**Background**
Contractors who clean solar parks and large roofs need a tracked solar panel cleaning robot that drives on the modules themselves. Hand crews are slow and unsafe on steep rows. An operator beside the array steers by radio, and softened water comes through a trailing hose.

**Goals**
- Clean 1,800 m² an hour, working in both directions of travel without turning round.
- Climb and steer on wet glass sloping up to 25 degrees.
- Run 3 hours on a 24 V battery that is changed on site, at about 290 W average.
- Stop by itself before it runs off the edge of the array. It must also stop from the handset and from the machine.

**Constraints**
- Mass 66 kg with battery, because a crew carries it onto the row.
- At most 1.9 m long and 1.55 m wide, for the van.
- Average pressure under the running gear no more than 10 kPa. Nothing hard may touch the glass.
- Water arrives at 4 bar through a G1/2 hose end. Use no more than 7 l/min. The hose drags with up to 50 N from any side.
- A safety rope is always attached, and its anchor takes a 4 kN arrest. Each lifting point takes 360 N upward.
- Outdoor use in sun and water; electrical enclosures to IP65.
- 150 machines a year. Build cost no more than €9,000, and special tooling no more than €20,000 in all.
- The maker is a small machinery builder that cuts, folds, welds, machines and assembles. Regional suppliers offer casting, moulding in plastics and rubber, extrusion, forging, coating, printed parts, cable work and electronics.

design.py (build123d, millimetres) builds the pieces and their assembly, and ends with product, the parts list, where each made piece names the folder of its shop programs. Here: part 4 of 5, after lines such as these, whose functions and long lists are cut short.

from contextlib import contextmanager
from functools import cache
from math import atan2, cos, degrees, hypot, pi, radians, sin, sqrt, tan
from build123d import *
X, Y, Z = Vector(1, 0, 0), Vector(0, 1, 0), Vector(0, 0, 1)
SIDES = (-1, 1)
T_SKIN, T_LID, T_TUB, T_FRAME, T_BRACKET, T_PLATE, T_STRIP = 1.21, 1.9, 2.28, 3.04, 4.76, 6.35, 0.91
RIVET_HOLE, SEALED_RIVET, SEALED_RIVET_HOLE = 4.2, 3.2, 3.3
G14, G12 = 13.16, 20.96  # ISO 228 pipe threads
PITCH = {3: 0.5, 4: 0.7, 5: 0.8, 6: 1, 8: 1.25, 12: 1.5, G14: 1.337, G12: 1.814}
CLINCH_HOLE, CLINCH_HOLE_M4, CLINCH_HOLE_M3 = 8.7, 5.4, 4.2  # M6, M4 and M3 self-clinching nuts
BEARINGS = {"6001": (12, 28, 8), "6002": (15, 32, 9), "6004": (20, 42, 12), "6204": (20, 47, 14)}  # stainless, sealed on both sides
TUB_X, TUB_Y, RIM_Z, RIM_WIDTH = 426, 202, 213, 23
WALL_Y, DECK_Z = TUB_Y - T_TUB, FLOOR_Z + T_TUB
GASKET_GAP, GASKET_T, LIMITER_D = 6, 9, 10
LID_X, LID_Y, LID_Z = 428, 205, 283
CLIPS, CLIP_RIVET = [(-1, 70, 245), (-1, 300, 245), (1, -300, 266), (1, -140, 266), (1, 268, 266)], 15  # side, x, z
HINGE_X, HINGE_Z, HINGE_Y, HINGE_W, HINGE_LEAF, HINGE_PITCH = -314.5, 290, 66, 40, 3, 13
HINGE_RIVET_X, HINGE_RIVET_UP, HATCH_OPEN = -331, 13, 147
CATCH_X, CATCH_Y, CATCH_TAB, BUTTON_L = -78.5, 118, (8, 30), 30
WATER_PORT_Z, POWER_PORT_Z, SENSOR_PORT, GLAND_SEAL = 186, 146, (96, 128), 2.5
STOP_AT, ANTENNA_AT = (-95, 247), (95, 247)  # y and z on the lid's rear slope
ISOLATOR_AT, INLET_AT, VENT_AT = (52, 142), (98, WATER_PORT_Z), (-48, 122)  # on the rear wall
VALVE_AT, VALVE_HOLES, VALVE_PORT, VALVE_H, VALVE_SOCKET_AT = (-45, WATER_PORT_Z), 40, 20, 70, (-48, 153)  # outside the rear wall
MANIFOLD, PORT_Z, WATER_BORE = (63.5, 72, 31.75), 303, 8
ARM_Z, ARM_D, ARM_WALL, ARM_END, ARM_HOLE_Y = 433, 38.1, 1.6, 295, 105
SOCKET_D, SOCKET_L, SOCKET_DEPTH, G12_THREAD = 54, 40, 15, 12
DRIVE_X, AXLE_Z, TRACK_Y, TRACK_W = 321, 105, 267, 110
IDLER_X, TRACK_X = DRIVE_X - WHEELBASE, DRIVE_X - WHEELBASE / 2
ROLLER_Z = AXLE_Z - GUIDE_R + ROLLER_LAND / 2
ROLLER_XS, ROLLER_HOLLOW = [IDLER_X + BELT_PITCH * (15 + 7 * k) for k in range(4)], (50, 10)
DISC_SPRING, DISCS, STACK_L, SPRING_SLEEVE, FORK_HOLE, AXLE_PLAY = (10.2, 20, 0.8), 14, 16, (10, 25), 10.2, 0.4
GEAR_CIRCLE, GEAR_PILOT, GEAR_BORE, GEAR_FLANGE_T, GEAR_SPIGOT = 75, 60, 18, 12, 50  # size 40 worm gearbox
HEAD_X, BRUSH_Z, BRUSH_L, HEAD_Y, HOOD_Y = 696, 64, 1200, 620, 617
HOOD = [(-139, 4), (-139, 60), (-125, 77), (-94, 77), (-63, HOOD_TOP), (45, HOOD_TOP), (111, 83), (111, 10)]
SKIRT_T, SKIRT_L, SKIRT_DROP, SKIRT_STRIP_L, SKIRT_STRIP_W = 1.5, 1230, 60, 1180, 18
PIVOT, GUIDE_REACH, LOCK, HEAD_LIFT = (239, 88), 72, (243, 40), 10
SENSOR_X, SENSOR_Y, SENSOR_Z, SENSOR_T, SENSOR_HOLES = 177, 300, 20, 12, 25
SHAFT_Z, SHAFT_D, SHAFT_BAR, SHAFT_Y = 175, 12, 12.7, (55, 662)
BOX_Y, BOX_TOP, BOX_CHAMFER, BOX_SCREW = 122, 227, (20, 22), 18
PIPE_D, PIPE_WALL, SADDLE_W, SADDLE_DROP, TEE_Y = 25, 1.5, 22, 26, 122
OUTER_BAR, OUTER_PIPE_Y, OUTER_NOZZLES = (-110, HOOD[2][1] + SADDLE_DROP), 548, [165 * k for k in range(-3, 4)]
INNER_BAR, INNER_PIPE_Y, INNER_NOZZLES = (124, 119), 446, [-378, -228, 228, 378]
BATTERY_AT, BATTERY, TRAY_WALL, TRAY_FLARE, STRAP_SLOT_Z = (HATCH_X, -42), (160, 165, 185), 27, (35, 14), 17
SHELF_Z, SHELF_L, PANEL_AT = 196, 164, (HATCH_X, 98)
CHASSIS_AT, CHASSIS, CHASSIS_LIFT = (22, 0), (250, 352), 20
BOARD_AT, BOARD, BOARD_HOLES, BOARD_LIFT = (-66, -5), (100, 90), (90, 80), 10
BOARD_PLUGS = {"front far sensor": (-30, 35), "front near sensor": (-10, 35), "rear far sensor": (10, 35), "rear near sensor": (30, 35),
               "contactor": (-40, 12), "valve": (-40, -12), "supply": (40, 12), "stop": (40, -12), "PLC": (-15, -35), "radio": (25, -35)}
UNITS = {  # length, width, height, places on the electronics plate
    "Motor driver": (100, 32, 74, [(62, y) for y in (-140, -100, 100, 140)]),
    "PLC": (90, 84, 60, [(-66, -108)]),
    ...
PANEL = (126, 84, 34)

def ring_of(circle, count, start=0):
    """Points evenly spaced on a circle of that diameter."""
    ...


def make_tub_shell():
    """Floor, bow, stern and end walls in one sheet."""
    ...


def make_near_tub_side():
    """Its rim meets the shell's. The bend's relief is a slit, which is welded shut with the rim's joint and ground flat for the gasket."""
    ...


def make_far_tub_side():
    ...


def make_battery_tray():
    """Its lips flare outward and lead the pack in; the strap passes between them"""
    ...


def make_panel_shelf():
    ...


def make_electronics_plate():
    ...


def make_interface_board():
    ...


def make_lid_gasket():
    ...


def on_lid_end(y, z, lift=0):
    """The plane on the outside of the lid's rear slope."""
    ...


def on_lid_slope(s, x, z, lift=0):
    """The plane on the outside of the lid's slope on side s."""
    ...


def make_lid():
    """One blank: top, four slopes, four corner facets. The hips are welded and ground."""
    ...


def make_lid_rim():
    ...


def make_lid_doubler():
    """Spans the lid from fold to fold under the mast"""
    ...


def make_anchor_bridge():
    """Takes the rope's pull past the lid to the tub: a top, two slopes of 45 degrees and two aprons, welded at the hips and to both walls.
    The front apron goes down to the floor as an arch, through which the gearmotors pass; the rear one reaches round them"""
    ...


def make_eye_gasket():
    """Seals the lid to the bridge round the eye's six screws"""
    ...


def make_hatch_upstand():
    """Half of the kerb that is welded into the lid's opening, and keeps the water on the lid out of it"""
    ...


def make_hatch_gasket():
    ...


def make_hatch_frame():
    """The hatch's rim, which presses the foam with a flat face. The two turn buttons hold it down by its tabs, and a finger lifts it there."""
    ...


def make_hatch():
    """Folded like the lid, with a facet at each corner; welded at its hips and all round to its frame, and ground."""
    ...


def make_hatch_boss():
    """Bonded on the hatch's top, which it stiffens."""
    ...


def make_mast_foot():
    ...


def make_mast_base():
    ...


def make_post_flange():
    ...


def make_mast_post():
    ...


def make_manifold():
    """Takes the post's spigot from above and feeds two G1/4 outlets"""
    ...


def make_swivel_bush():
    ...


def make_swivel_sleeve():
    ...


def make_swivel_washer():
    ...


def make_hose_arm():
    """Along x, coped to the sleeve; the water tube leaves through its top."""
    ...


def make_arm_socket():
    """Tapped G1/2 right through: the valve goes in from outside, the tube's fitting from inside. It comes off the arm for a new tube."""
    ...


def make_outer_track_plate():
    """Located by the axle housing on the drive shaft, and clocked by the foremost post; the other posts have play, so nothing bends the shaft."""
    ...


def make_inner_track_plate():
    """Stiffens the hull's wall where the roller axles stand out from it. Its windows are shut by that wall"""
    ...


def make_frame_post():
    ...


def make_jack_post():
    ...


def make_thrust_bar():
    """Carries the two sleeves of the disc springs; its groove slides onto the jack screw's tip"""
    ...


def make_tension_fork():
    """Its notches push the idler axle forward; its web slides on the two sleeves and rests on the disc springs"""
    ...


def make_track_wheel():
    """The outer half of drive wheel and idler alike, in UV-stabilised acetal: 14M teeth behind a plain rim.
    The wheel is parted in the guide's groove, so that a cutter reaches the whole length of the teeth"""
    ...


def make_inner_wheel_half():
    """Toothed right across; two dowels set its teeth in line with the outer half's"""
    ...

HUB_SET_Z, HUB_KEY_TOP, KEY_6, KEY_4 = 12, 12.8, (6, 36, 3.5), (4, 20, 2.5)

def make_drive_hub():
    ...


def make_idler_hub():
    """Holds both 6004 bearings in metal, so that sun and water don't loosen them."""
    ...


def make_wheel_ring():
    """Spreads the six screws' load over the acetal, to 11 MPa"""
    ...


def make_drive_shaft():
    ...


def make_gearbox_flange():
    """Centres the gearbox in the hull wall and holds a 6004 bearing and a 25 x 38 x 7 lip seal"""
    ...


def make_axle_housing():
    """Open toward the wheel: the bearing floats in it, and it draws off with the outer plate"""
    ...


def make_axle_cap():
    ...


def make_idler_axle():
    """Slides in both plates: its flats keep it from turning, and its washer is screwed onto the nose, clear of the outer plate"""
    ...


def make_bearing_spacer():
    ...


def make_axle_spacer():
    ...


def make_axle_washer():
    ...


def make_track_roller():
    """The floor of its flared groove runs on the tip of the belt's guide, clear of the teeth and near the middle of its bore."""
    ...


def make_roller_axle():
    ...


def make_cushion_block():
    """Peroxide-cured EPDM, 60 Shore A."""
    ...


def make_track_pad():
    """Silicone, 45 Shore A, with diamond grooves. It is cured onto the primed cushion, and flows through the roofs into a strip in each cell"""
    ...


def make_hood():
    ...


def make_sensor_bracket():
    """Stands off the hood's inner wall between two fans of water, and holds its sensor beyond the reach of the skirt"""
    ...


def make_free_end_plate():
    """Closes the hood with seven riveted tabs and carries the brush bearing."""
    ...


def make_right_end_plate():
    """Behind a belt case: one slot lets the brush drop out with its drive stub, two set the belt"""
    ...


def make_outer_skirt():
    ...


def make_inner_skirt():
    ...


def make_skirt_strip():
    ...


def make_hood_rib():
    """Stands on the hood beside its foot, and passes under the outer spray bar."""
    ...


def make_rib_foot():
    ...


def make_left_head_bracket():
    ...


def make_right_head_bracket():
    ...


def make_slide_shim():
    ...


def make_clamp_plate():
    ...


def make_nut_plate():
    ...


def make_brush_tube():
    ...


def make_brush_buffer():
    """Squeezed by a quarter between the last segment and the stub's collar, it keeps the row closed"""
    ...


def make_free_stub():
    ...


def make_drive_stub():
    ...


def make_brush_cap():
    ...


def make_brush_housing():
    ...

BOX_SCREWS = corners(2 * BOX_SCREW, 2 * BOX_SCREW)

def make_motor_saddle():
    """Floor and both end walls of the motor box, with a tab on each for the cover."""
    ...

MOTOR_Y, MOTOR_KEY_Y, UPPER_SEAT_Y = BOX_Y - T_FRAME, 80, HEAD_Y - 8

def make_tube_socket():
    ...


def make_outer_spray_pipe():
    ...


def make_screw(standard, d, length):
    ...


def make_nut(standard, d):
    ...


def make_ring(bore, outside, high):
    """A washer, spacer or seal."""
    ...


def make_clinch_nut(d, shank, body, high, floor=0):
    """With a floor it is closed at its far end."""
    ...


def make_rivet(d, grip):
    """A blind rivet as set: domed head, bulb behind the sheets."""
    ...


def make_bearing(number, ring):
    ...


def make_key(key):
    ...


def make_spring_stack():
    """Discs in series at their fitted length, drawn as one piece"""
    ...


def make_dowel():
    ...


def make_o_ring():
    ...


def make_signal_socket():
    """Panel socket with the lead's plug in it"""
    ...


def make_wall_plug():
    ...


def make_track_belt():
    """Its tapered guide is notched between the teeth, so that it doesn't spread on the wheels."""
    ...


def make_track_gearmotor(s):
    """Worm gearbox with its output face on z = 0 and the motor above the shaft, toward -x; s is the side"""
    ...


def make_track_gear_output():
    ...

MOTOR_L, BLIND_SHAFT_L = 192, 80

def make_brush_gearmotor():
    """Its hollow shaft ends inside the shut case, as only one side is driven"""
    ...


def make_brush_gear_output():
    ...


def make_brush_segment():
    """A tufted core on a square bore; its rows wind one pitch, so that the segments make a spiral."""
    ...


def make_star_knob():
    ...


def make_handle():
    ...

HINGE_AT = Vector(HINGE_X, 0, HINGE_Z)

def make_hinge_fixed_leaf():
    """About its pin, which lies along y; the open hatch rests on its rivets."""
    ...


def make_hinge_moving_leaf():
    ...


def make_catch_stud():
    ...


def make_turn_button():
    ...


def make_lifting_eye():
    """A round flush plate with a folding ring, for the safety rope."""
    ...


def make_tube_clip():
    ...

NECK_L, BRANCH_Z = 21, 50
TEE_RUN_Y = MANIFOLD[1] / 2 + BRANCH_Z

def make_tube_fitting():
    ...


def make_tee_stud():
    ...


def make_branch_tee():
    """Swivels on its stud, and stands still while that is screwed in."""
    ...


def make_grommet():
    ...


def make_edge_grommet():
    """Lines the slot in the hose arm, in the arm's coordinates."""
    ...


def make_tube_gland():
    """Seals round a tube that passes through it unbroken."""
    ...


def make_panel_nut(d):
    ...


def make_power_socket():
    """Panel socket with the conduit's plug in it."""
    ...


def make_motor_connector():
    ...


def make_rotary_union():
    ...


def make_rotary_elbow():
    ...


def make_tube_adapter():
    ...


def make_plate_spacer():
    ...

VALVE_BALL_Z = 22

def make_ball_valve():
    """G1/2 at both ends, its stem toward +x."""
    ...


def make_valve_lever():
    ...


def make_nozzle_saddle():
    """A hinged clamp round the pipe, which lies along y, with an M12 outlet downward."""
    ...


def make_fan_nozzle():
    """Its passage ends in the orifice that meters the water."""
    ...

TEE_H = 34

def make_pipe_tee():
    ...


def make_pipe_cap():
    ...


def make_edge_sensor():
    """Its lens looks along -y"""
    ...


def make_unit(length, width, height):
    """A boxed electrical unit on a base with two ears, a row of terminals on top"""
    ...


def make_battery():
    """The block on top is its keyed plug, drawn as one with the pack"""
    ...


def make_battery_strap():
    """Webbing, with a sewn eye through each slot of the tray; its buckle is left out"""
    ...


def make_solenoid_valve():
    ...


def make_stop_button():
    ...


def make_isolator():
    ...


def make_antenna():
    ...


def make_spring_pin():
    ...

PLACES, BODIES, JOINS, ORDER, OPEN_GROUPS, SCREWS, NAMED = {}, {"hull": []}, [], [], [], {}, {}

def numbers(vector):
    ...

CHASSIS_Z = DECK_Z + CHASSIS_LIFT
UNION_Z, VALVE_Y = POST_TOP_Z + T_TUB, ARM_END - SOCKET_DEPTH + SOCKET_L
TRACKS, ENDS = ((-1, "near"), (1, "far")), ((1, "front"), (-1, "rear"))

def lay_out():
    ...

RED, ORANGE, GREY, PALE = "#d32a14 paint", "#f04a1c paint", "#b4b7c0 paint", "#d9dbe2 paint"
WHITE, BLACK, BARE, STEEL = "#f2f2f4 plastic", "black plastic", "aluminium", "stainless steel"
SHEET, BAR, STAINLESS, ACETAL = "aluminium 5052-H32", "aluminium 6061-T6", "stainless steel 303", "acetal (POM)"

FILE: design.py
MADE = {
    (SHEET, PALE): ["Tub shell", "Near tub side", "Far tub side", "Battery tray", "Panel shelf", "Lid", "Lid rim", "Lid doubler", "Anchor bridge", "Hatch upstand"],
    (SHEET, GREY): ["Motor saddle", "Motor cover", "Case plate", "Case cover"],
    (SHEET, ORANGE): ["Mast foot", "Mast base", "Hatch", "Hatch frame", "Hatch boss"],
    (SHEET, RED): ["Outer track plate", "Inner track plate", "Hood", "Free end plate", "Right end plate", "Hood rib", "Rib foot", "Head arm",
                   "Left head bracket", "Right head bracket", "Sensor bracket"],
    (SHEET, BARE): ["Electronics plate", "Post flange", "Tension fork", "Skirt strip", "Link plate", "Nut plate", "Wheel ring"],
    (BAR, BARE): ["Mast post", "Manifold", "Frame post", "Jack post", "Drive hub", "Gearbox flange", "Axle housing", "Roller axle", "Brush tube",
                  "Brush housing", "Cross tube", "Tube flange", "Tube socket", "Idler hub", "Thrust bar"],
    (BAR, ORANGE): ["Swivel sleeve", "Hose arm", "Arm socket"],
    ("aluminium 7075-T6", BARE): ["Idler axle", "Bearing spacer", "Axle spacer"],
    (STAINLESS, STEEL): ["Drive shaft", "Axle cap", "Brush cap", "Free stub", "Drive stub", "Cross shaft"],
    ("stainless steel 304", STEEL): ["Swivel washer", "Axle washer", "Clamp plate"],
    (ACETAL, WHITE): ["Swivel bush", "Slide shim", "Pivot bush", "Bearing plate"],
    ("HDPE", WHITE): ["Track roller"],
    (ACETAL, "#f0c814 plastic"): ["Track wheel", "Inner wheel half"],
    ("PVC", WHITE): ["Outer spray pipe", "Inner spray pipe"],
    ("silicone", "#2b2c30 rubber"): ["Track pad"],
    ("rubber EPDM", "#232428 rubber"): ["Cushion block"],
    ("rubber EPDM", "black rubber"): ["Outer skirt", "Inner skirt", "Eye gasket", "End edging", "Outer end edging", "Inner end edging", "Case edging"],
    ("foam", "#3a3c42 rubber"): ["Lid gasket", "Hatch gasket", "Brush buffer"],
    ("FR4", "green"): ["Interface board"],
}


def thread(male, d, start, end, pitch=None):
    start, end = ([0, 0, p] if isinstance(p, (int, float)) else list(p) for p in (start, end))
    return {"male": male, "d": d, "pitch": pitch or PITCH[d], "from": start, "to": end}


def bought(name, finish, material, grams=None, *threads):
    return {"bought": name, "finish": finish, "material": material, **({"grams": grams} if grams else {}), **({"threads": list(threads)} if threads else {})}


def standard(name):
    return {"bought": name, "finish": STEEL, "material": "stainless steel 304"}


def tapped_holes(points, d, depth):
    return [thread(False, d, (x, y, 0), (x, y, depth)) for x, y in points]


def bought_pieces():
    a2, nickel, nylon = "stainless steel 304", "nickel", "PA6-GF30"
    worm = "brushless worm gear motor 24 V 200 W 3000 rpm, size 40, 50:1, with Hall encoder and 0.6 N m brake, {} hand"
    geared = "sealed brushless gear motor 24 V 150 W 3000 rpm, 10:1, hollow blind shaft, with Hall encoder"
    valve, union, hinge = "mini ball valve G1/2, male and female", "rotary union elbow G1/4 to 10 mm tube", "butt hinge 40 x 50"
    catch, tee = "turn button catch with detent, on a sealed M5 stud", "extended swivel branch tee G1/4, push-in for 10 mm"
    return {
        **{name: standard(f"{kind} M{d}x{length}") for name, (kind, d, length) in SCREWS.items()},
        **{f"Bearing {number} {ring} ring": standard(f"BEARING {number}") for number in BEARINGS for ring in ("inner", "outer")},
        **{f"Lock nut M{d}": standard(f"ISO7040 M{d}") for d in (5, 6, 8)},
        **{f"Panel nut M{d}": bought(f"panel lock nut M{d}x1.5", BLACK, nylon, None, thread(False, d, 0, 5, 1.5)) for d in (16, 22, 24)},
        "Nut M5": standard("ISO4032 M5"), **{f"Washer M{d}": standard(f"ISO7089 M{d}") for d in (6, 8)}, "Gland nut M12": standard("ISO4035 M12x1.5"),
        **{f"Clinch nut M{d}": standard(f"CLINCH M{d}") for d in (3, 4, 6)}, "Standoff M3x10": standard("STANDOFF M3x10"),
        "Closed clinch nut M6": bought("closed-end self-clinching nut M6", STEEL, a2, None, thread(False, 6, -0.9, 10.7)),
        "Spring pin": bought("slotted spring pin ISO 8752 5x50", STEEL, "stainless spring steel 301"),
        "Pin sleeve": bought("flanged spacer 12 x 8.2 x 8, flange 16 x 1.6", STEEL, a2), "Gasket limiter": bought("spacer 10 x 6.4 x 6", STEEL, a2),
        "Clip sleeve": bought("spacer 10 x 6.4 x 3", STEEL, a2),
        "O-ring": {"bought": "ORING 12.5x2", "material": "rubber EPDM"},
        **{f"Large washer M{d}": bought(f"large washer ISO 7093 M{d}", STEEL, a2) for d in (5, 6)},
        "Dowel pin": standard("ISO2338 5x16"), "Spring sleeve": bought("spacer 10 x 5.3 x 25", STEEL, a2),
        "Disc spring stack": bought("14 disc springs DIN 2093 B 20 (20 x 10.2 x 0.8) in series, 18.9 free, 400 N at 16", STEEL, "stainless spring steel 301"),
        "Vent rosette": bought("bond-in vent rosette for a 20 mm hole", BARE, SHEET),
        **{name: {**bought(f"blind rivet ISO 15977 4x{length}", BARE, SHEET), "set": True} for name, length in (("Rivet", 8), ("Skirt rivet", 8), ("Hood rivet", 6))},
        **{name: {**bought("closed-end blind rivet ISO 15973 3.2x9.5", BARE, SHEET), "set": True} for name in ("Hinge rivet", "Hatch rivet", "Clip rivet")},
        "Key 6x6x36": bought("parallel key DIN 6885 A 6x6x36", STEEL, a2), "Key 4x4x20": bought("parallel key DIN 6885 A 4x4x20", STEEL, a2),
        "Lip seal": bought("lip seal 25x38x7", "black rubber", "rubber NBR"),
        "Grommet": bought("grommet for a 19 mm hole", "black rubber", "rubber EPDM"),
        "Edge grommet": bought("oblong grommet for a slot of 40 x 13", "black rubber", "rubber EPDM"),
        "Vent plug": bought("membrane vent plug M12, IP67", BLACK, nylon, None, thread(True, 12, 0, -10)),
        "Catch stud": bought(catch, STEEL, a2, None, thread(True, 5, 0, -10)), "Turn button": bought(catch, BLACK, nylon),
        "Drain plug": bought("one-way drain plug M12, slotted, IP66", BLACK, nylon, None, thread(True, 12, 0, -10)),
        "Signal socket": bought("keyed waterproof socket and plug M12, 4 poles", BLACK, nylon, 15, thread(True, 12, 0, -10)),
        "Gland seal": bought("sealing washer 16 x 28 x 3", "black rubber", "rubber EPDM"),
        "Plate spacer": bought("hexagon spacer M5x20", STEEL, a2, None, thread(False, 5, 0, CHASSIS_LIFT)),
        "Track belt": bought("endless corded polyurethane toothed belt 14M, 14 mm pitch, 1722 x 110, with a notched K17 guide in the middle and the teeth ground off "
                             "17 wide along one edge", "#d8d8d4 rubber", "TPU", 1640),
        "Brush belt": bought("toothed belt HTD 500-5M-15", "black rubber", "rubber CR", 30),
        "Pulley": bought("toothed pulley HTD 30-5M-15, bore 12 with keyway", BARE, BAR, None, thread(False, 4, (16, 0, 23.5), (7.8, 0, 23.5))),
        **{f"{side} track gearmotor": bought(worm.format(hand), "#8d939c paint", "aluminium A380", 3300, *tapped_holes(ring_of(GEAR_CIRCLE, 4, 45), 6, -14))
           for side, hand in (("Near", "left"), ("Far", "right"))},
        **{f"{side} track gear output": bought(worm.format(hand), "steel", "steel C45", 250) for side, hand in (("Near", "left"), ("Far", "right"))},
        "Brush gearmotor": bought(geared, "black paint", BAR, 1650, *tapped_holes(BOX_SCREWS, 5, -12)),
        "Brush gear output": bought(geared, STEEL, a2, 220),
        "Brush segment": bought("roller brush segment 99 long, nylon bristles 0.3 on a polypropylene core with a cross slot", "#e6e6e8 plastic", "PA6", 140),
        "Star knob": bought("star knob screw M6x16", BLACK, nylon, 18, thread(True, 6, 0, -16)),
        "Handle": bought("bridge handle, holes 117 apart", BLACK, nylon, 60),
        "Hinge fixed leaf": bought(hinge, "black paint", "zinc"), "Hinge moving leaf": bought(hinge, "black paint", "zinc"),
        "Lifting eye": bought("round folding pad eye 100", STEEL, "stainless steel 316"),
        "Tube clip": bought("tube clip for 10 mm, with a sealing adhesive pad", BLACK, "PA6"),
        "Tee stud": bought(tee, nickel, a2, None, thread(True, G14, 0, -8)), "Branch tee": bought(tee, BLACK, ACETAL),
        "Tube fitting": bought("extended push-in fitting G1/4 to 10 mm", nickel, a2, None, thread(True, G14, 0, -8)),
        "Tube gland": bought("gland M16, bored through for 10 mm tube, IP68", nickel, a2, None, thread(True, 16, 0, -14, 1.5)),
        "Tube adapter": bought("push-in fitting G1/2 to 10 mm", BLACK, ACETAL, None, thread(True, G12, 0, -12)),
        "Tube elbow": bought("push-in elbow G1/2 to 10 mm", BLACK, ACETAL, None, thread(True, G12, 0, -12)),
        "Rotary union": bought(union, nickel, a2, None, thread(True, G14, 0, -11)), "Rotary elbow": bought(union, BLACK, ACETAL),
        "Ball valve": bought(valve, nickel, a2, 130, thread(True, G12, 0, -G12_THREAD), thread(False, G12, 46, 34)), "Valve lever": bought(valve, "#1565d8 plastic", nylon),
        "Nozzle saddle": bought("clamp-on nozzle body for 25 mm pipe", WHITE, "PP", None, thread(True, 12, -SADDLE_DROP, -SADDLE_DROP - 11)),
        "Fan nozzle": bought("flat fan nozzle 80 degrees, 0.25 l/min at 4 bar", WHITE, "PP", None, thread(False, 12, 0, 11.5)),
        "Pipe tee": bought("slip-over tee for 25 mm pipe, branch G1/2", WHITE, "PVC", None, thread(False, G12, TEE_H, TEE_H - 14)),
        "Pipe cap": bought("end cap for 25 mm pipe", WHITE, "PVC"), "Pipe clip": bought("pipe clip with ear, 25 mm", WHITE, "PP"),
        "Solenoid valve": bought("solenoid water valve 24 V 5 W with two outlets, normally closed, push-in ports for 10 mm, IP67", BLACK, nylon, 180, *tapped_holes([(0, s * VALVE_HOLES / 2) for s in SIDES], 5, 10)),
        "Power socket": bought("keyed waterproof socket and plug M24, 8 poles 20 A", BLACK, nylon, 60, thread(True, 24, 0, -16, 1.5)),
        "Motor connector": bought("keyed waterproof flange connector, 8 poles 20 A", nickel, BAR, 90),
        "Edge sensor": bought("optical edge sensor, background suppression to 200 mm, 24 V PNP light-on, IP67", BLACK, "PBT-GF30", 25),
        "Stop button": bought("emergency stop button 22 mm, 2 NC, IP65", "red plastic", nylon, 60, thread(True, 22, 0, -14, 1.5)),
        "Isolator switch": bought("battery isolator switch 100 A, IP65", "red plastic", nylon, 110, thread(True, 22, 0, -14, 1.5)),
        "Battery": bought("lithium battery 24 V 40 Ah with protection board, thermistor, 80 A fuse and keyed plug", "#23406e plastic", "ABS", 5500),
        "Battery strap": bought("webbing battery strap 25 mm with buckle", "black fabric", "fabric"),
        "Touch panel": bought("4 inch touch panel 24 V 3 W", BLACK, "ABS", 200),
        "Motor driver": bought("brushless motor driver 24 V 25 A, with enable input and brake output", "black paint", BAR, 220),
        "PLC": bought("PLC 24 V 4 W, 14 inputs, 10 outputs", "#c9c9c4 plastic", "PC-ABS", 260),
        "Contactor": bought("DC contactor 80 A, coil 24 V, with auxiliary contact and precharge resistor", BLACK, "PBT-GF30", 190),
        "Fuse block": bought("split-bus blade fuse block, 4 x 20 A and 1 x 5 A, with minus bar", BLACK, "PBT-GF30", 110),
        "Radio receiver": bought("industrial radio receiver 433 MHz with stop relay, 24 V 2 W", "#e8b400 plastic", "ABS", 190),
        "Antenna": bought("stub antenna 433 MHz on an M12 stud, IP67", BLACK, "PP", 35, thread(True, 12, 0, -12)),
        "DC converter": bought("DC converter 18-36 V to 24 V 3 A", BARE, BAR, 90),
        "Gyro": bought("gyro heading sensor 24 V", "#1f6fb5 paint", BAR, 45),
    }


def piece_table():
    made = {name: {"folder": name.lower().replace(" ", "_"), "material": material, "finish": finish} for (material, finish), names in MADE.items() for name in names}
    return {**made, **bought_pieces()}


# ---------------------------------------------------------------- how it moves

def hinge(name, on, moves, where, axis, **more):
    return {"name": name, "type": "hinge", "on": on, "moves": moves, "at": numbers(where), "axis": numbers(axis), **more}


def motion():
    joints, couples, drives, stops = [], [], [], []
    for s, side in TRACKS:
        track = NAMED[side]
        joints += [hinge(f"{side} track", "hull", f"{side} drive wheel", (DRIVE_X, s * TRACK_Y, AXLE_Z), -Y),
                   hinge(f"{side} idler", "hull", f"{side} idler", (IDLER_X, s * TRACK_Y, AXLE_Z), -Y)]
        joints += [hinge(f"{side} roller {n + 1}", "hull", f"{side} roller {n + 1}", (x, s * TRACK_Y, ROLLER_Z), -Y) for n, x in enumerate(ROLLER_XS)]
        couples += [{"follows": f"{side} idler", "drive": f"{side} track", "between": list(halves), "belt": track["belt"]} for halves in zip(track["idler"], track["wheel"])]
        couples += [{"follows": f"{side} roller {n + 1}", "drive": f"{side} track", "between": [roller, track["wheel"][0]], "belt": track["belt"]} for n, roller in enumerate(track["rollers"])]
        drives.append({"joint": f"{side} track", "by": track["drive"], "rated": 19, "peak": 35, "speed": 360, "brake": True})
    for k, end in ENDS:
        head, lift = NAMED[end], f"{end} head lift"
        # A head rests on its guide bushes, and floats when its two knobs are slack. Raised, it is held by their hubs as pins, not by friction
        joints += [hinge(lift, "hull", f"{end} head", (k * (PIVOT[0] - HEAD_X), 0, BRUSH_Z + PIVOT[1]), Y * k, range=[0, HEAD_LIFT], holds_by=[head["knobs"][0], head["arms"][0]]),
                   hinge(f"{end} cross shaft", f"{end} head", f"{end} cross shaft", (-k * HEAD_X, 0, BRUSH_Z + SHAFT_Z), Y * k),
                   hinge(f"{end} brush", f"{end} head", f"{end} brush", (-k * HEAD_X, 0, BRUSH_Z), Y * k)]
        couples += [{"follows": f"{end} brush", "drive": f"{end} cross shaft", "between": [lower, upper], "belt": belt} for upper, lower, belt in head["belts"]]
        drives.append({"joint": f"{end} cross shaft", "by": head["drive"], "rated": 4.3, "peak": 9, "speed": 1800})
        stops += [{"joint": lift, "at": 0, "between": [head["arms"][0], head["bushes"][0]]},
                  {"joint": lift, "at": HEAD_LIFT, "between": [head["stops"][0], NAMED["bracket", k, -1]]}]
    joints += [hinge("hose swivel", "hull", "swivel", (0, 0, ARM_Z), Z),
               hinge("water valve", "swivel", "valve lever", (0, VALVE_Y + VALVE_BALL_Z, ARM_Z), Z, range=[0, 90], holds_by=["Valve lever-1", "Ball valve-1"]),
               *(hinge(f"{side} catch", "hull", f"{side} turn button", (CATCH_X, s * CATCH_Y, LID_Z), Z, range=[0, 90], holds_by=NAMED["catch", s]) for s, side in TRACKS),
               hinge("hatch", "hull", "hatch", HINGE_AT, -Y, range=[0, HATCH_OPEN], holds_by="hand", after={f"{side} catch": 90 for _, side in TRACKS})]
    stops.append({"joint": "hatch", "at": HATCH_OPEN, "between": ["Hinge rivet-1", "Hatch rivet-1"]})
    wheels = [[f"{side} track", NAMED[side]["wheel"][0]] for _, side in TRACKS]  # it rolls on the tracks' pads, which these wheels drive
    return {"joints": joints, "couples": couples, "drives": drives, "stops": stops, "rolls": {"along": [-1, 0, 0], "wheels": wheels}}


# ---------------------------------------------------------------- cables and tubes

BLUE_TUBE, SHEATH, SIGNAL, RED_WIRE, TUBE_OD = "#1f78dc plastic", "black rubber", "#8b8f96 rubber", "#c02018 rubber", 10

def cable(d, finish, points, radius=None):
    """A run through corners of (x, y, z) or (x, y, z, body), rounded to radius or as far as its legs allow."""
    bodies, points = [p[3] if len(p) > 3 else "hull" for p in points], [Vector(*p[:3]) for p in points]
    ways = [(b - a).normalized() for a, b in zip(points, points[1:])]
    needs = [0, *(tan(radians(u.get_angle(v) / 2)) for u, v in zip(ways, ways[1:])), 0]
    room = [(b - a).length / max(m + n, 0.01) for a, b, m, n in zip(points, points[1:], needs, needs[1:])]
    through = [(bodies[0], points[0], ways[0])]
    for k in range(1, len(points) - 1):
        cut = needs[k] * min(radius or 4 * d, room[k - 1], room[k])
        through += [(bodies[k], points[k] - ways[k - 1] * cut, ways[k - 1]), (bodies[k], points[k] + ways[k] * cut, ways[k])]
    through.append((bodies[-1], points[-1], ways[-1]))
    kept = [p for p, q in zip(through, through[1:]) if (p[1] - q[1]).length > 1] + through[-1:]
    return {"d": d, "finish": finish, "through": [[body, numbers(point), numbers(way)] for body, point, way in kept]}


def terminal(name, along=0, n=0):
    """A point on a unit's row of terminals."""
    _, width, height, places = UNITS[name]
    return CHASSIS_AT[0] + places[n][0] + along, CHASSIS_AT[1] + places[n][1] + 7 - width / 2, CHASSIS_Z + T_TUB + height


def plug(name):
    return CHASSIS_AT[0] + BOARD_AT[0] + BOARD_PLUGS[name][0], CHASSIS_AT[1] + BOARD_AT[1] + BOARD_PLUGS[name][1], CHASSIS_Z + BOARD_LIFT + 1.6


def rising(point, z):
    return [point, (*point[:2], z)]


def falling(point, z):
    return rising(point, z)[::-1]


def jumper(d, finish, start, end, z):
    return cable(d, finish, rising(start, z) + falling(end, z))


def in_clip(n, dx):
    s, x, z = CLIPS[n]
    return tuple(on_lid_slope(s, x + dx, z, 10).origin)


def water_tubes():
    """Hose arm, rotary union, manifold. Its far outlet feeds both outer bars, its near one the solenoid valve and so the inner bars.
    Every joint is outside the hull: one unbroken tube, without pressure while the valve is shut, passes along the floor to the front head."""
    tee_y, union_z, floor_z = TEE_RUN_Y, UNION_Z + 19.2, DECK_Z + 7
    bar_x, bar_z = HEAD_X - OUTER_BAR[0], BRUSH_Z + OUTER_BAR[1] + TEE_H + 6
    elbow_x, elbow_z = HEAD_X - INNER_BAR[0], BRUSH_Z + INNER_BAR[1] + TEE_H + 16
    port_x, (valve_y, z) = TUB_X + VALVE_PORT, VALVE_AT
    sleeved = [in_clip(4, 12), in_clip(4, 50), (450, 165, 322), (620, 152, 300, "rear head")]
    to_elbow = lambda k, end: [(-k * elbow_x, k * y, elbow_z, f"{end} head") for y in (-valve_y, TEE_Y - 12)]
    runs = [[(0, y, height, "swivel") for y, height in ((ARM_END - 5, ARM_Z), (135, ARM_Z), (62, union_z), (12, union_z))],
            [(-10, tee_y, PORT_Z), (-24, tee_y, PORT_Z), (-54, tee_y, PORT_Z), (-54, 167, 301), in_clip(3, 36), in_clip(2, -30), (-500, 184, 260),
             (-660, 168, 276, "front head"), (-bar_x, TEE_Y, 284, "front head"), *((-bar_x, TEE_Y, bar_z + up, "front head") for up in (14, 0))],
            [(10, tee_y, PORT_Z), (24, tee_y, PORT_Z), (60, tee_y, PORT_Z), (120, 168, 295), in_clip(4, -50), *sleeved[1:],
             (bar_x, TEE_Y, 290, "rear head"), *((bar_x, TEE_Y, bar_z + up, "rear head") for up in (14, 0))],
            [(0, -67, PORT_Z), (0, -150, PORT_Z), in_clip(0, -42), in_clip(0, 20), (135, -183, 243), in_clip(1, -80), in_clip(1, port_x + 4 - CLIPS[1][1]),
             (port_x, -160, z), (port_x, valve_y - 29, z)],
            [(port_x, valve_y, z + 17), (port_x, valve_y, z + 30), (port_x, valve_y, 266), *to_elbow(-1, "rear")],
            [(port_x, valve_y + 29, z), (port_x, 32, z), (510, 32, z), (510, *INLET_AT), (362, *INLET_AT), (330, 70, floor_z), (-325, 70, floor_z),
             (-325, 0, WATER_PORT_Z), (-520, 0, WATER_PORT_Z), *to_elbow(1, "front")]]
    return [cable(TUBE_OD, BLUE_TUBE, run, 200 if n < 5 else 45) for n, run in enumerate(runs)] + [cable(14, SHEATH, sleeved[:3] + [(540, 158.1, 310.4)], 200)]


TRACK_LEAD, BRUSH_LEAD = 11, 10


def power_cables():
    battery = lambda y: (BATTERY_AT[0] + 59, BATTERY_AT[1] + y, DECK_Z + T_LID + BATTERY[2] + 14)
    isolator = lambda dy: [(TUB_X - 42, ISOLATOR_AT[0] + dy, ISOLATOR_AT[1]), (345, ISOLATOR_AT[0] + dy, ISOLATOR_AT[1])]
    motor_z, socket_x, shaft_z = AXLE_Z + 40, TUB_X - 16, BRUSH_Z + SHAFT_Z
    feeds = [cable(6, RED_WIRE, rising(battery(37), 275) + [(0, -10, 232), (140, 18, 194), (290, 40, 190)] + isolator(-5)[::-1]),
             jumper(6, SHEATH, battery(53), terminal("Fuse block", -32), 272),
             cable(6, RED_WIRE, isolator(5) + [(290, 57, 194), (140, 57, 198), (90, 70, 226)] + falling(terminal("Contactor", 14), 226)),
             jumper(6, RED_WIRE, terminal("Contactor", -14), terminal("Fuse block", -22), 160),
             jumper(6, RED_WIRE, terminal("Contactor", 20), terminal("Fuse block", 29), 152),
             jumper(5, SHEATH, terminal("Fuse block", 36), terminal("DC converter", 0), 138)]
    feeds += [jumper(7, SHEATH, terminal("Fuse block", 10 * n - 8), terminal("Motor driver", -36, n), 188 + 9 * n) for n in range(4)]
    feeds += [cable(TRACK_LEAD, SHEATH, rising(terminal("Motor driver", 10, n), 206) + [(120, s * 46, 190), *((DRIVE_X - 148, s * y, motor_z) for y in (56, 121.5))])
              for s, n in ((-1, 0), (1, 3))]
    return feeds + [
        cable(BRUSH_LEAD, SHEATH, rising(terminal("Motor driver", 30, 2), 184) + [(40, 112, 184), (-90, 100, 176), (-130, 100, 156), (-350, 100, 156), (-365, 0, POWER_PORT_Z), (-socket_x, 0, POWER_PORT_Z)]),
        cable(BRUSH_LEAD, SHEATH, rising(terminal("Motor driver", 30, 1), 184) + [(200, -20, 165), (340, 0, POWER_PORT_Z), (socket_x, 0, POWER_PORT_Z)]),
        cable(15, SHEATH, [(-TUB_X - 50, 0, POWER_PORT_Z), (-528, 0, POWER_PORT_Z), (-505, -236, 272), (-HEAD_X, -262, 250, "front head"), (-HEAD_X, -BOX_Y - 48, shaft_z, "front head")], 90),
        cable(BRUSH_LEAD, SHEATH, [(-HEAD_X, y, shaft_z, "front head") for y in (8 - BOX_Y, MOTOR_Y - MOTOR_L)]),
        cable(15, SHEATH, [(TUB_X + 50, 0, POWER_PORT_Z), (545, 0, POWER_PORT_Z), (505, 236, 272), (HEAD_X, 262, 250, "rear head"), (HEAD_X, BOX_Y + 48, shaft_z, "rear head")], 90),
        cable(BRUSH_LEAD, SHEATH, [(HEAD_X, y, shaft_z, "rear head") for y in (BOX_Y - 8, MOTOR_L - MOTOR_Y)])]


def sensor_lead(k, end, s):
    """From the sensor's plug through the arm's window to its socket in the hull."""
    on_head = [(SENSOR_X, SENSOR_Y, SENSOR_Z + 23), (SENSOR_X, SENSOR_Y, 72), (139, 255, 76), (139, 160, 76)]
    y, z = SENSOR_PORT
    return cable(5, SIGNAL, [(k * (x - HEAD_X), s * across, BRUSH_Z + up, f"{end} head") for x, across, up in on_head] + [(-k * (TUB_X + x), s * y, z) for x in (75, 40)])


def signal_cables():
    panel = (PANEL_AT[0] + 50, PANEL_AT[1] + 7 - PANEL[1] / 2, SHELF_Z + PANEL[2])
    behind = lambda place, depth, dy=0: [tuple(on_lid_end(place[0] + dy, place[1], -depth - more).origin) for more in (35, 0)]
    on_valve, (socket_y, socket_z) = TUB_X + VALVE_H, VALVE_SOCKET_AT
    runs = [jumper(4, SIGNAL, terminal("DC converter", -20), plug("supply"), 118), jumper(4, SIGNAL, plug("contactor"), terminal("Contactor", 0), 150),
            jumper(6, SIGNAL, plug("PLC"), terminal("PLC", -15), 160), jumper(4, SIGNAL, plug("radio"), terminal("Radio receiver", -36), 128),
            jumper(5, SIGNAL, terminal("Radio receiver", -16), terminal("PLC", -2), 166), jumper(4, SIGNAL, terminal("Gyro"), terminal("PLC", -26), 172),
            jumper(5, SIGNAL, panel, terminal("PLC", -36), 255), jumper(4, SIGNAL, terminal("Contactor", -7), terminal("PLC", -31), 180),
            cable(4, SIGNAL, rising(plug("valve"), 140) + [(160, socket_y, 140), (340, socket_y, socket_z), (TUB_X - 10, socket_y, socket_z)]),
            cable(4, SIGNAL, [(TUB_X + 40, socket_y, socket_z), (on_valve + 20, socket_y, socket_z), (on_valve + 20, *VALVE_AT), (on_valve, *VALVE_AT)]),
            cable(4, SIGNAL, rising(plug("stop"), 156) + [(230, -70, 110)] + behind(STOP_AT, 42, 4)),
            cable(4, SIGNAL, rising(terminal("PLC", 40), 160) + [(20, -80, 160), (230, -84, 110)] + behind(STOP_AT, 42, -4)),
            cable(3, SHEATH, rising(terminal("Radio receiver", 36), 175) + [(230, 20, 110), (280, ANTENNA_AT[0], 190)] + behind(ANTENNA_AT, 12))]
    runs += [jumper(4, SIGNAL, terminal("PLC", 10 + 8 * n), terminal("Motor driver", -20, n), 164 + 3 * n) for n in range(4)]
    y, z = SENSOR_PORT
    for k, end in ENDS:
        for s, side in TRACKS:
            inside = [(-385, s * y, z), (-345, 86 + 4 * s, z), (-115, 86 + 4 * s, z)] if k > 0 else [(200, s * y, z), (150, 22 + 4 * s, z)]
            runs += [sensor_lead(k, end, s), cable(5, SIGNAL, [(k * (10 - TUB_X), s * y, z), *inside] + falling(plug(f"{end} {side} sensor"), z - 5 - 5 * s * k))]
    return runs


# Supply rails
# 24 V pack, 80 A (its own fuse; all four peaks together are 68 A): 10 mm2 to the isolator, the 80 A contactor and the fuse block; minus to the block's bar.
#   Four 20 A ways, 2 x 2.5 mm2 each, to the 25 A drivers. Drivers 1 and 4: track motors, 10 A rated and 18 A peak, by an 11 mm hybrid cable of 3 x 2.5 mm2
#   and 7 x 0.25 mm2 for Hall lines and brake. Drivers 2 and 3: brush motors, 7.5 A rated and 16 A peak, by a 10 mm one of 3 x 1.5 mm2 and 5 x 0.25 mm2,
#   through the keyed sockets in the end walls.
# 24 V control, 3 A: from the contactor's live stud through the block's second bus and its 5 A way, 2 x 1 mm2, to the DC converter and the
#   interface board's 2 A fuse. The board feeds the PLC, the receiver, the four edge sensors (PLC inputs 1 to 4; unplugged, one reads as an edge), the valve
#   and the contactor's coil (PLC outputs 1 and 2); the PLC feeds gyro and touch panel. A coaxial lead joins the receiver to its antenna on the lid.
# The board's plugs don't fit each other's sockets: supply JST VH (10 A, 1 mm2), stop button Micro-Fit (0.5 mm2), contactor Mini-Fit (0.5 mm2), valve
#   JST XH 2, receiver XH 4, PLC XH 10 (all 0.33 mm2, 3 A), front sensors XH 3 and rear sensors JST PH 3 (0.2 mm2).
# Stop chain: 24 V control, the button's first contact, the receiver's stop relay, contactor coil. Open, it takes the power off all four drivers, and the
#   brakes close. The button's second contact breaks the drivers' enable line at the PLC's terminals. The PLC reads the contactor's auxiliary contact, and
#   enables nothing if that has stuck; a resistor across the contacts charges the drivers first. The lid's leads are plugged, and have a loop to lift it by.
def cables():
    return water_tubes() + power_cables() + signal_cables()


def flows():
    """The water's way between the tubes: hand valve, mast, and a spray bar to its middle nozzle."""
    water, bar_x = {"of": "water", "bar": 4}, OUTER_BAR[0] - HEAD_X
    return [{**water, "in": [0, VALVE_Y + 42, ARM_Z], "out": [0, ARM_END - 16, ARM_Z], "open": {"water valve": 0}, "shut": {"water valve": 90}, "bore": 6},
            {**water, "in": [0, 20, UNION_Z + 19.2], "out": [0, -MANIFOLD[1] / 2 - NECK_L - 22, PORT_Z], "bore": 6},
            {**water, "in": [0, 20, UNION_Z + 19.2], "out": [20, TEE_RUN_Y, PORT_Z], "bore": 6},
            {**water, "in": [bar_x, TEE_Y, BRUSH_Z + OUTER_BAR[1] + TEE_H + 16], "out": [bar_x, 0, BRUSH_Z + HOOD[2][1] - 15], "bore": 1}]


if __name__ == "__main__":
    lay_out()
    assembly = Compound(children=[
        *[place * make_tub_shell() for place in PLACES["Tub shell"]],  # Tub shell
        *[place * make_anchor_bridge() for place in PLACES["Anchor bridge"]],  # Anchor bridge
        *[place * make_near_tub_side() for place in PLACES["Near tub side"]],  # Near tub side
        *[place * make_far_tub_side() for place in PLACES["Far tub side"]],  # Far tub side
        *[place * make_battery_tray() for place in PLACES["Battery tray"]],  # Battery tray
        *[place * make_panel_shelf() for place in PLACES["Panel shelf"]],  # Panel shelf
        *[place * make_clinch_nut(4, CLINCH_HOLE_M4, 7.9, 2) for place in PLACES["Clinch nut M4"]],  # Clinch nut M4
        *[place * make_clinch_nut(6, CLINCH_HOLE, 11, 12.2, 1.5) for place in PLACES["Closed clinch nut M6"]],  # Closed clinch nut M6
        *[place * make_left_head_bracket() for place in PLACES["Left head bracket"]],  # Left head bracket
        *[place * make_clinch_nut(6, CLINCH_HOLE, 11, 4) for place in PLACES["Clinch nut M6"]],  # Clinch nut M6
        *[place * make_slide_shim() for place in PLACES["Slide shim"]],  # Slide shim
        *[place * make_edge_sensor() for place in PLACES["Edge sensor"]],  # Edge sensor
        *[place * make_screw("ISO4762", 3, 16) for place in PLACES["Cap screw M3x16, nylon patch"]],  # Cap screw M3x16, nylon patch
        *[place * make_nut_plate() for place in PLACES["Nut plate"]],  # Nut plate
        *[place * make_clamp_plate() for place in PLACES["Clamp plate"]],  # Clamp plate
        *[place * make_screw("ISO4762", 6, 16) for place in PLACES["Cap screw M6x16, thread lock"]],  # Cap screw M6x16, thread lock
        *[place * make_right_head_bracket() for place in PLACES["Right head bracket"]],  # Right head bracket
        *[place * make_ring(16, 28, 3) for place in PLACES["Gland seal"]],  # Gland seal
        *[place * make_tube_gland() for place in PLACES["Tube gland"]],  # Tube gland
        *[place * make_signal_socket() for place in PLACES["Signal socket"]],  # Signal socket
        *[place * make_panel_nut(16) for place in PLACES["Panel nut M16"]],  # Panel nut M16
        *[place * make_power_socket() for place in PLACES["Power socket"]],  # Power socket
        *[place * make_panel_nut(24) for place in PLACES["Panel nut M24"]],  # Panel nut M24
        *[place * make_nut("ISO4035", 12) for place in PLACES["Gland nut M12"]],  # Gland nut M12
        *[place * make_stop_button() for place in PLACES["Stop button"]],  # Stop button
        *[place * make_panel_nut(22) for place in PLACES["Panel nut M22"]],  # Panel nut M22
        *[place * make_isolator() for place in PLACES["Isolator switch"]],  # Isolator switch
        *[place * make_antenna() for place in PLACES["Antenna"]],  # Antenna
        *[place * make_wall_plug() for place in PLACES["Vent plug"]],  # Vent plug
        *[place * make_inner_track_plate() for place in PLACES["Inner track plate"]],  # Inner track plate
        *[place * make_frame_post() for place in PLACES["Frame post"]],  # Frame post
        *[place * make_roller_axle() for place in PLACES["Roller axle"]],  # Roller axle
        *[place * make_jack_post() for place in PLACES["Jack post"]],  # Jack post
        *[place * make_screw("ISO4017", 8, 160) for place in PLACES["Hexagon bolt M8x160, nylon patch"]],  # Hexagon bolt M8x160, nylon patch
        *[place * make_screw("ISO7380", 8, 16) for place in PLACES["Button screw M8x16, thread lock"]],  # Button screw M8x16, thread lock
        *[place * make_gearbox_flange() for place in PLACES["Gearbox flange"]],  # Gearbox flange
        *[place * make_bearing("6004", "inner") for place in PLACES["Bearing 6004 inner ring"]],  # Bearing 6004 inner ring
        *[place * make_bearing("6004", "outer") for place in PLACES["Bearing 6004 outer ring"]],  # Bearing 6004 outer ring
        *[place * make_ring(25, 38, 7) for place in PLACES["Lip seal"]],  # Lip seal
        *[place * make_drive_shaft() for place in PLACES["Drive shaft"]],  # Drive shaft
        *[place * make_key(KEY_6) for place in PLACES["Key 6x6x36"]],  # Key 6x6x36
        *[place * make_track_gearmotor(-1) for place in PLACES["Near track gearmotor"]],  # Near track gearmotor
        *[place * make_track_gear_output() for place in PLACES["Near track gear output"]],  # Near track gear output
        *[place * make_screw("ISO4762", 6, 30) for place in PLACES["Cap screw M6x30, thread lock"]],  # Cap screw M6x30, thread lock
        *[place * make_drive_hub() for place in PLACES["Drive hub"]],  # Drive hub
        *[place * make_screw("ISO4026", 6, 6) for place in PLACES["Set screw M6x6, thread lock"]],  # Set screw M6x6, thread lock
        *[place * make_track_wheel() for place in PLACES["Track wheel"]],  # Track wheel
        *[place * make_inner_wheel_half() for place in PLACES["Inner wheel half"]],  # Inner wheel half
        *[place * make_dowel() for place in PLACES["Dowel pin"]],  # Dowel pin
        *[place * make_idler_hub() for place in PLACES["Idler hub"]],  # Idler hub
        *[place * make_wheel_ring() for place in PLACES["Wheel ring"]],  # Wheel ring
        *[place * make_screw("ISO4762", 5, 50) for place in PLACES["Cap screw M5x50, thread lock"]],  # Cap screw M5x50, thread lock
        *[place * make_bearing_spacer() for place in PLACES["Bearing spacer"]],  # Bearing spacer
        *[place * make_idler_axle() for place in PLACES["Idler axle"]],  # Idler axle
        *[place * make_axle_spacer() for place in PLACES["Axle spacer"]],  # Axle spacer
        *[place * make_tension_fork() for place in PLACES["Tension fork"]],  # Tension fork
        *[place * make_thrust_bar() for place in PLACES["Thrust bar"]],  # Thrust bar
        *[place * make_ring(5.3, *SPRING_SLEEVE) for place in PLACES["Spring sleeve"]],  # Spring sleeve
        *[place * make_spring_stack() for place in PLACES["Disc spring stack"]],  # Disc spring stack
        *[place * make_ring(5.3, 15, 1.2) for place in PLACES["Large washer M5"]],  # Large washer M5
        *[place * make_screw("ISO7380", 5, 35) for place in PLACES["Button screw M5x35, thread lock"]],  # Button screw M5x35, thread lock
        *[place * make_track_roller() for place in PLACES["Track roller"]],  # Track roller
        *[place * make_ring(6.4, 18, 1.6) for place in PLACES["Large washer M6"]],  # Large washer M6
        *[place * make_screw("ISO7380", 6, 12) for place in PLACES["Button screw M6x12, thread lock"]],  # Button screw M6x12, thread lock
        *[place * make_track_belt() for place in PLACES["Track belt"]],  # Track belt
        *[place * make_cushion_block() for place in PLACES["Cushion block"]],  # Cushion block
        *[place * make_track_pad() for place in PLACES["Track pad"]],  # Track pad
        *[place * make_axle_housing() for place in PLACES["Axle housing"]],  # Axle housing
        *[place * make_bearing("6002", "inner") for place in PLACES["Bearing 6002 inner ring"]],  # Bearing 6002 inner ring
        *[place * make_bearing("6002", "outer") for place in PLACES["Bearing 6002 outer ring"]],  # Bearing 6002 outer ring
        *[place * make_outer_track_plate() for place in PLACES["Outer track plate"]],  # Outer track plate
        *[place * make_screw("ISO7380", 5, 16) for place in PLACES["Button screw M5x16, thread lock"]],  # Button screw M5x16, thread lock
        *[place * make_axle_cap() for place in PLACES["Axle cap"]],  # Axle cap
        *[place * make_screw("ISO10642", 6, 25) for place in PLACES["Countersunk screw M6x25, thread lock"]],  # Countersunk screw M6x25, thread lock
        *[place * make_axle_washer() for place in PLACES["Axle washer"]],  # Axle washer
        *[place * make_screw("ISO4017", 8, 20) for place in PLACES["Hexagon bolt M8x20, thread lock"]],  # Hexagon bolt M8x20, thread lock
        *[place * make_handle() for place in PLACES["Handle"]],  # Handle
        *[place * make_track_gearmotor(1) for place in PLACES["Far track gearmotor"]],  # Far track gearmotor
        *[place * make_track_gear_output() for place in PLACES["Far track gear output"]],  # Far track gear output
        *[place * make_solenoid_valve() for place in PLACES["Solenoid valve"]],  # Solenoid valve
        *[place * make_wall_plug() for place in PLACES["Drain plug"]],  # Drain plug
        *[place * make_plate_spacer() for place in PLACES["Plate spacer"]],  # Plate spacer
        *[place * make_screw("ISO7380", 5, 10) for place in PLACES["Button screw M5x10, thread lock"]],  # Button screw M5x10, thread lock
        *[place * make_electronics_plate() for place in PLACES["Electronics plate"]],  # Electronics plate
        *[place * make_ring(3, 4.2, BOARD_LIFT) for place in PLACES["Standoff M3x10"]],  # Standoff M3x10
        *[place * make_unit(*UNITS["Motor driver"][:3]) for place in PLACES["Motor driver"]],  # Motor driver
        *[place * make_screw("ISO7380", 4, 8) for place in PLACES["Button screw M4x8, nylon patch"]],  # Button screw M4x8, nylon patch
        *[place * make_unit(*UNITS["PLC"][:3]) for place in PLACES["PLC"]],  # PLC
        *[place * make_unit(*UNITS["Contactor"][:3]) for place in PLACES["Contactor"]],  # Contactor
        *[place * make_unit(*UNITS["Fuse block"][:3]) for place in PLACES["Fuse block"]],  # Fuse block
        *[place * make_unit(*UNITS["Radio receiver"][:3]) for place in PLACES["Radio receiver"]],  # Radio receiver
        *[place * make_unit(*UNITS["DC converter"][:3]) for place in PLACES["DC converter"]],  # DC converter
        *[place * make_unit(*UNITS["Gyro"][:3]) for place in PLACES["Gyro"]],  # Gyro
        *[place * make_interface_board() for place in PLACES["Interface board"]],  # Interface board
        *[place * make_screw("ISO7380", 3, 6) for place in PLACES["Button screw M3x6, nylon patch"]],  # Button screw M3x6, nylon patch
        *[place * make_unit(*PANEL) for place in PLACES["Touch panel"]],  # Touch panel
        *[place * make_battery() for place in PLACES["Battery"]],  # Battery
        *[place * make_battery_strap() for place in PLACES["Battery strap"]],  # Battery strap
        *[place * make_lid_gasket() for place in PLACES["Lid gasket"]],  # Lid gasket
        *[place * make_ring(6.4, LIMITER_D, GASKET_GAP) for place in PLACES["Gasket limiter"]],  # Gasket limiter
        *[place * make_lid_rim() for place in PLACES["Lid rim"]],  # Lid rim
        *[place * make_lid() for place in PLACES["Lid"]],  # Lid
        *[place * make_lid_doubler() for place in PLACES["Lid doubler"]],  # Lid doubler
        *[place * make_hatch_upstand() for place in PLACES["Hatch upstand"]],  # Hatch upstand
        *[place * make_eye_gasket() for place in PLACES["Eye gasket"]],  # Eye gasket
        *[place * make_lifting_eye() for place in PLACES["Lifting eye"]],  # Lifting eye
        *[place * make_screw("ISO10642", 6, 16) for place in PLACES["Countersunk screw M6x16, nylon patch"]],  # Countersunk screw M6x16, nylon patch
        *[place * make_hatch_gasket() for place in PLACES["Hatch gasket"]],  # Hatch gasket
        *[place * make_tube_clip() for place in PLACES["Tube clip"]],  # Tube clip
        *[place * make_mast_foot() for place in PLACES["Mast foot"]],  # Mast foot
        *[place * make_mast_base() for place in PLACES["Mast base"]],  # Mast base
        *[place * make_grommet() for place in PLACES["Grommet"]],  # Grommet
        *[place * make_manifold() for place in PLACES["Manifold"]],  # Manifold
        *[place * make_mast_post() for place in PLACES["Mast post"]],  # Mast post
        *[place * make_post_flange() for place in PLACES["Post flange"]],  # Post flange
        *[place * make_o_ring() for place in PLACES["O-ring"]],  # O-ring
        *[place * make_screw("ISO4017", 6, 20) for place in PLACES["Hexagon bolt M6x20, thread lock"]],  # Hexagon bolt M6x20, thread lock
        *[place * make_screw("ISO4017", 6, 16) for place in PLACES["Hexagon bolt M6x16, thread lock"]],  # Hexagon bolt M6x16, thread lock
        *[place * make_tube_fitting() for place in PLACES["Tube fitting"]],  # Tube fitting
        *[place * make_tee_stud() for place in PLACES["Tee stud"]],  # Tee stud
        *[place * make_branch_tee() for place in PLACES["Branch tee"]],  # Branch tee
        *[place * make_swivel_sleeve() for place in PLACES["Swivel sleeve"]],  # Swivel sleeve
        *[place * make_hose_arm() for place in PLACES["Hose arm"]],  # Hose arm
        *[place * make_arm_socket() for place in PLACES["Arm socket"]],  # Arm socket
        *[place * make_screw("ISO4026", 5, 10) for place in PLACES["Set screw M5x10, thread lock"]],  # Set screw M5x10, thread lock
        *[place * make_edge_grommet() for place in PLACES["Edge grommet"]],  # Edge grommet
        *[place * make_swivel_bush() for place in PLACES["Swivel bush"]],  # Swivel bush
        *[place * make_ball_valve() for place in PLACES["Ball valve"]],  # Ball valve
        *[place * make_valve_lever() for place in PLACES["Valve lever"]],  # Valve lever
        *[place * make_swivel_washer() for place in PLACES["Swivel washer"]],  # Swivel washer
        *[place * make_rotary_union() for place in PLACES["Rotary union"]],  # Rotary union
        *[place * make_rotary_elbow() for place in PLACES["Rotary elbow"]],  # Rotary elbow
        *[place * make_hatch() for place in PLACES["Hatch"]],  # Hatch
        *[place * make_hatch_frame() for place in PLACES["Hatch frame"]],  # Hatch frame
        *[place * make_hatch_boss() for place in PLACES["Hatch boss"]],  # Hatch boss
        *[place * make_rivet(SEALED_RIVET, HINGE_LEAF + T_LID) for place in PLACES["Clip rivet"]],  # Clip rivet
        *[place * make_catch_stud() for place in PLACES["Catch stud"]],  # Catch stud
        *[place * make_turn_button() for place in PLACES["Turn button"]],  # Turn button
        *[place * make_nut("ISO7040", 5) for place in PLACES["Lock nut M5"]],  # Lock nut M5
        *[place * make_hinge_fixed_leaf() for place in PLACES["Hinge fixed leaf"]],  # Hinge fixed leaf
        *[place * make_hinge_moving_leaf() for place in PLACES["Hinge moving leaf"]],  # Hinge moving leaf
        *[place * make_rivet(SEALED_RIVET, HINGE_LEAF + T_LID) for place in PLACES["Hinge rivet"]],  # Hinge rivet
        *[place * make_rivet(SEALED_RIVET, HINGE_LEAF + T_SKIN) for place in PLACES["Hatch rivet"]],  # Hatch rivet
        *[place * make_star_knob() for place in PLACES["Star knob"]],  # Star knob
        *[place * make_hood() for place in PLACES["Hood"]],  # Hood
        *[place * make_clinch_nut(3, CLINCH_HOLE_M3, 6.3, 1.5) for place in PLACES["Clinch nut M3"]],  # Clinch nut M3
        *[place * make_sensor_bracket() for place in PLACES["Sensor bracket"]],  # Sensor bracket
        *[place * make_rivet(4, T_SKIN) for place in PLACES["Hood rivet"]],  # Hood rivet
        *[place * make_hood_rib() for place in PLACES["Hood rib"]],  # Hood rib
        *[place * make_rib_foot() for place in PLACES["Rib foot"]],  # Rib foot
        *[place * make_rivet(4, T_SKIN + T_TUB) for place in PLACES["Rivet"]],  # Rivet
        *[place * make_outer_skirt() for place in PLACES["Outer skirt"]],  # Outer skirt
        *[place * make_skirt_strip() for place in PLACES["Skirt strip"]],  # Skirt strip
        *[place * make_inner_skirt() for place in PLACES["Inner skirt"]],  # Inner skirt
        *[place * make_rivet(4, T_SKIN + SKIRT_T + T_STRIP) for place in PLACES["Skirt rivet"]],  # Skirt rivet
        *[place * make_motor_saddle() for place in PLACES["Motor saddle"]],  # Motor saddle
        *[place * make_brush_gearmotor() for place in PLACES["Brush gearmotor"]],  # Brush gearmotor
        *[place * make_brush_gear_output() for place in PLACES["Brush gear output"]],  # Brush gear output
        *[place * make_motor_connector() for place in PLACES["Motor connector"]],  # Motor connector
        *[place * make_tube_socket() for place in PLACES["Tube socket"]],  # Tube socket
        *[place * make_screw("ISO4762", 5, 16) for place in PLACES["Cap screw M5x16, thread lock"]],  # Cap screw M5x16, thread lock
        *[place * make_outer_spray_pipe() for place in PLACES["Outer spray pipe"]],  # Outer spray pipe
        *[place * make_pipe_tee() for place in PLACES["Pipe tee"]],  # Pipe tee
        *[place * make_tube_adapter() for place in PLACES["Tube adapter"]],  # Tube adapter
        *[place * make_nozzle_saddle() for place in PLACES["Nozzle saddle"]],  # Nozzle saddle
        *[place * make_pipe_cap() for place in PLACES["Pipe cap"]],  # Pipe cap
        *[place * make_fan_nozzle() for place in PLACES["Fan nozzle"]],  # Fan nozzle
        *[place * make_brush_tube() for place in PLACES["Brush tube"]],  # Brush tube
        *[place * make_brush_segment() for place in PLACES["Brush segment"]],  # Brush segment
        *[place * make_brush_buffer() for place in PLACES["Brush buffer"]],  # Brush buffer
        *[place * make_free_stub() for place in PLACES["Free stub"]],  # Free stub
        *[place * make_spring_pin() for place in PLACES["Spring pin"]],  # Spring pin
        *[place * make_brush_housing() for place in PLACES["Brush housing"]],  # Brush housing

        *[place * make_bearing("6204", "inner") for place in PLACES["Bearing 6204 inner ring"]],  # Bearing 6204 inner ring
        *[place * make_bearing("6204", "outer") for place in PLACES["Bearing 6204 outer ring"]],  # Bearing 6204 outer ring
        *[place * make_drive_stub() for place in PLACES["Drive stub"]],  # Drive stub
        *[place * make_free_end_plate() for place in PLACES["Free end plate"]],  # Free end plate
        *[place * make_right_end_plate() for place in PLACES["Right end plate"]],  # Right end plate
        *[place * make_screw("ISO4762", 8, 16) for place in PLACES["Cap screw M8x16, thread lock"]],  # Cap screw M8x16, thread lock
        *[place * make_brush_cap() for place in PLACES["Brush cap"]],  # Brush cap
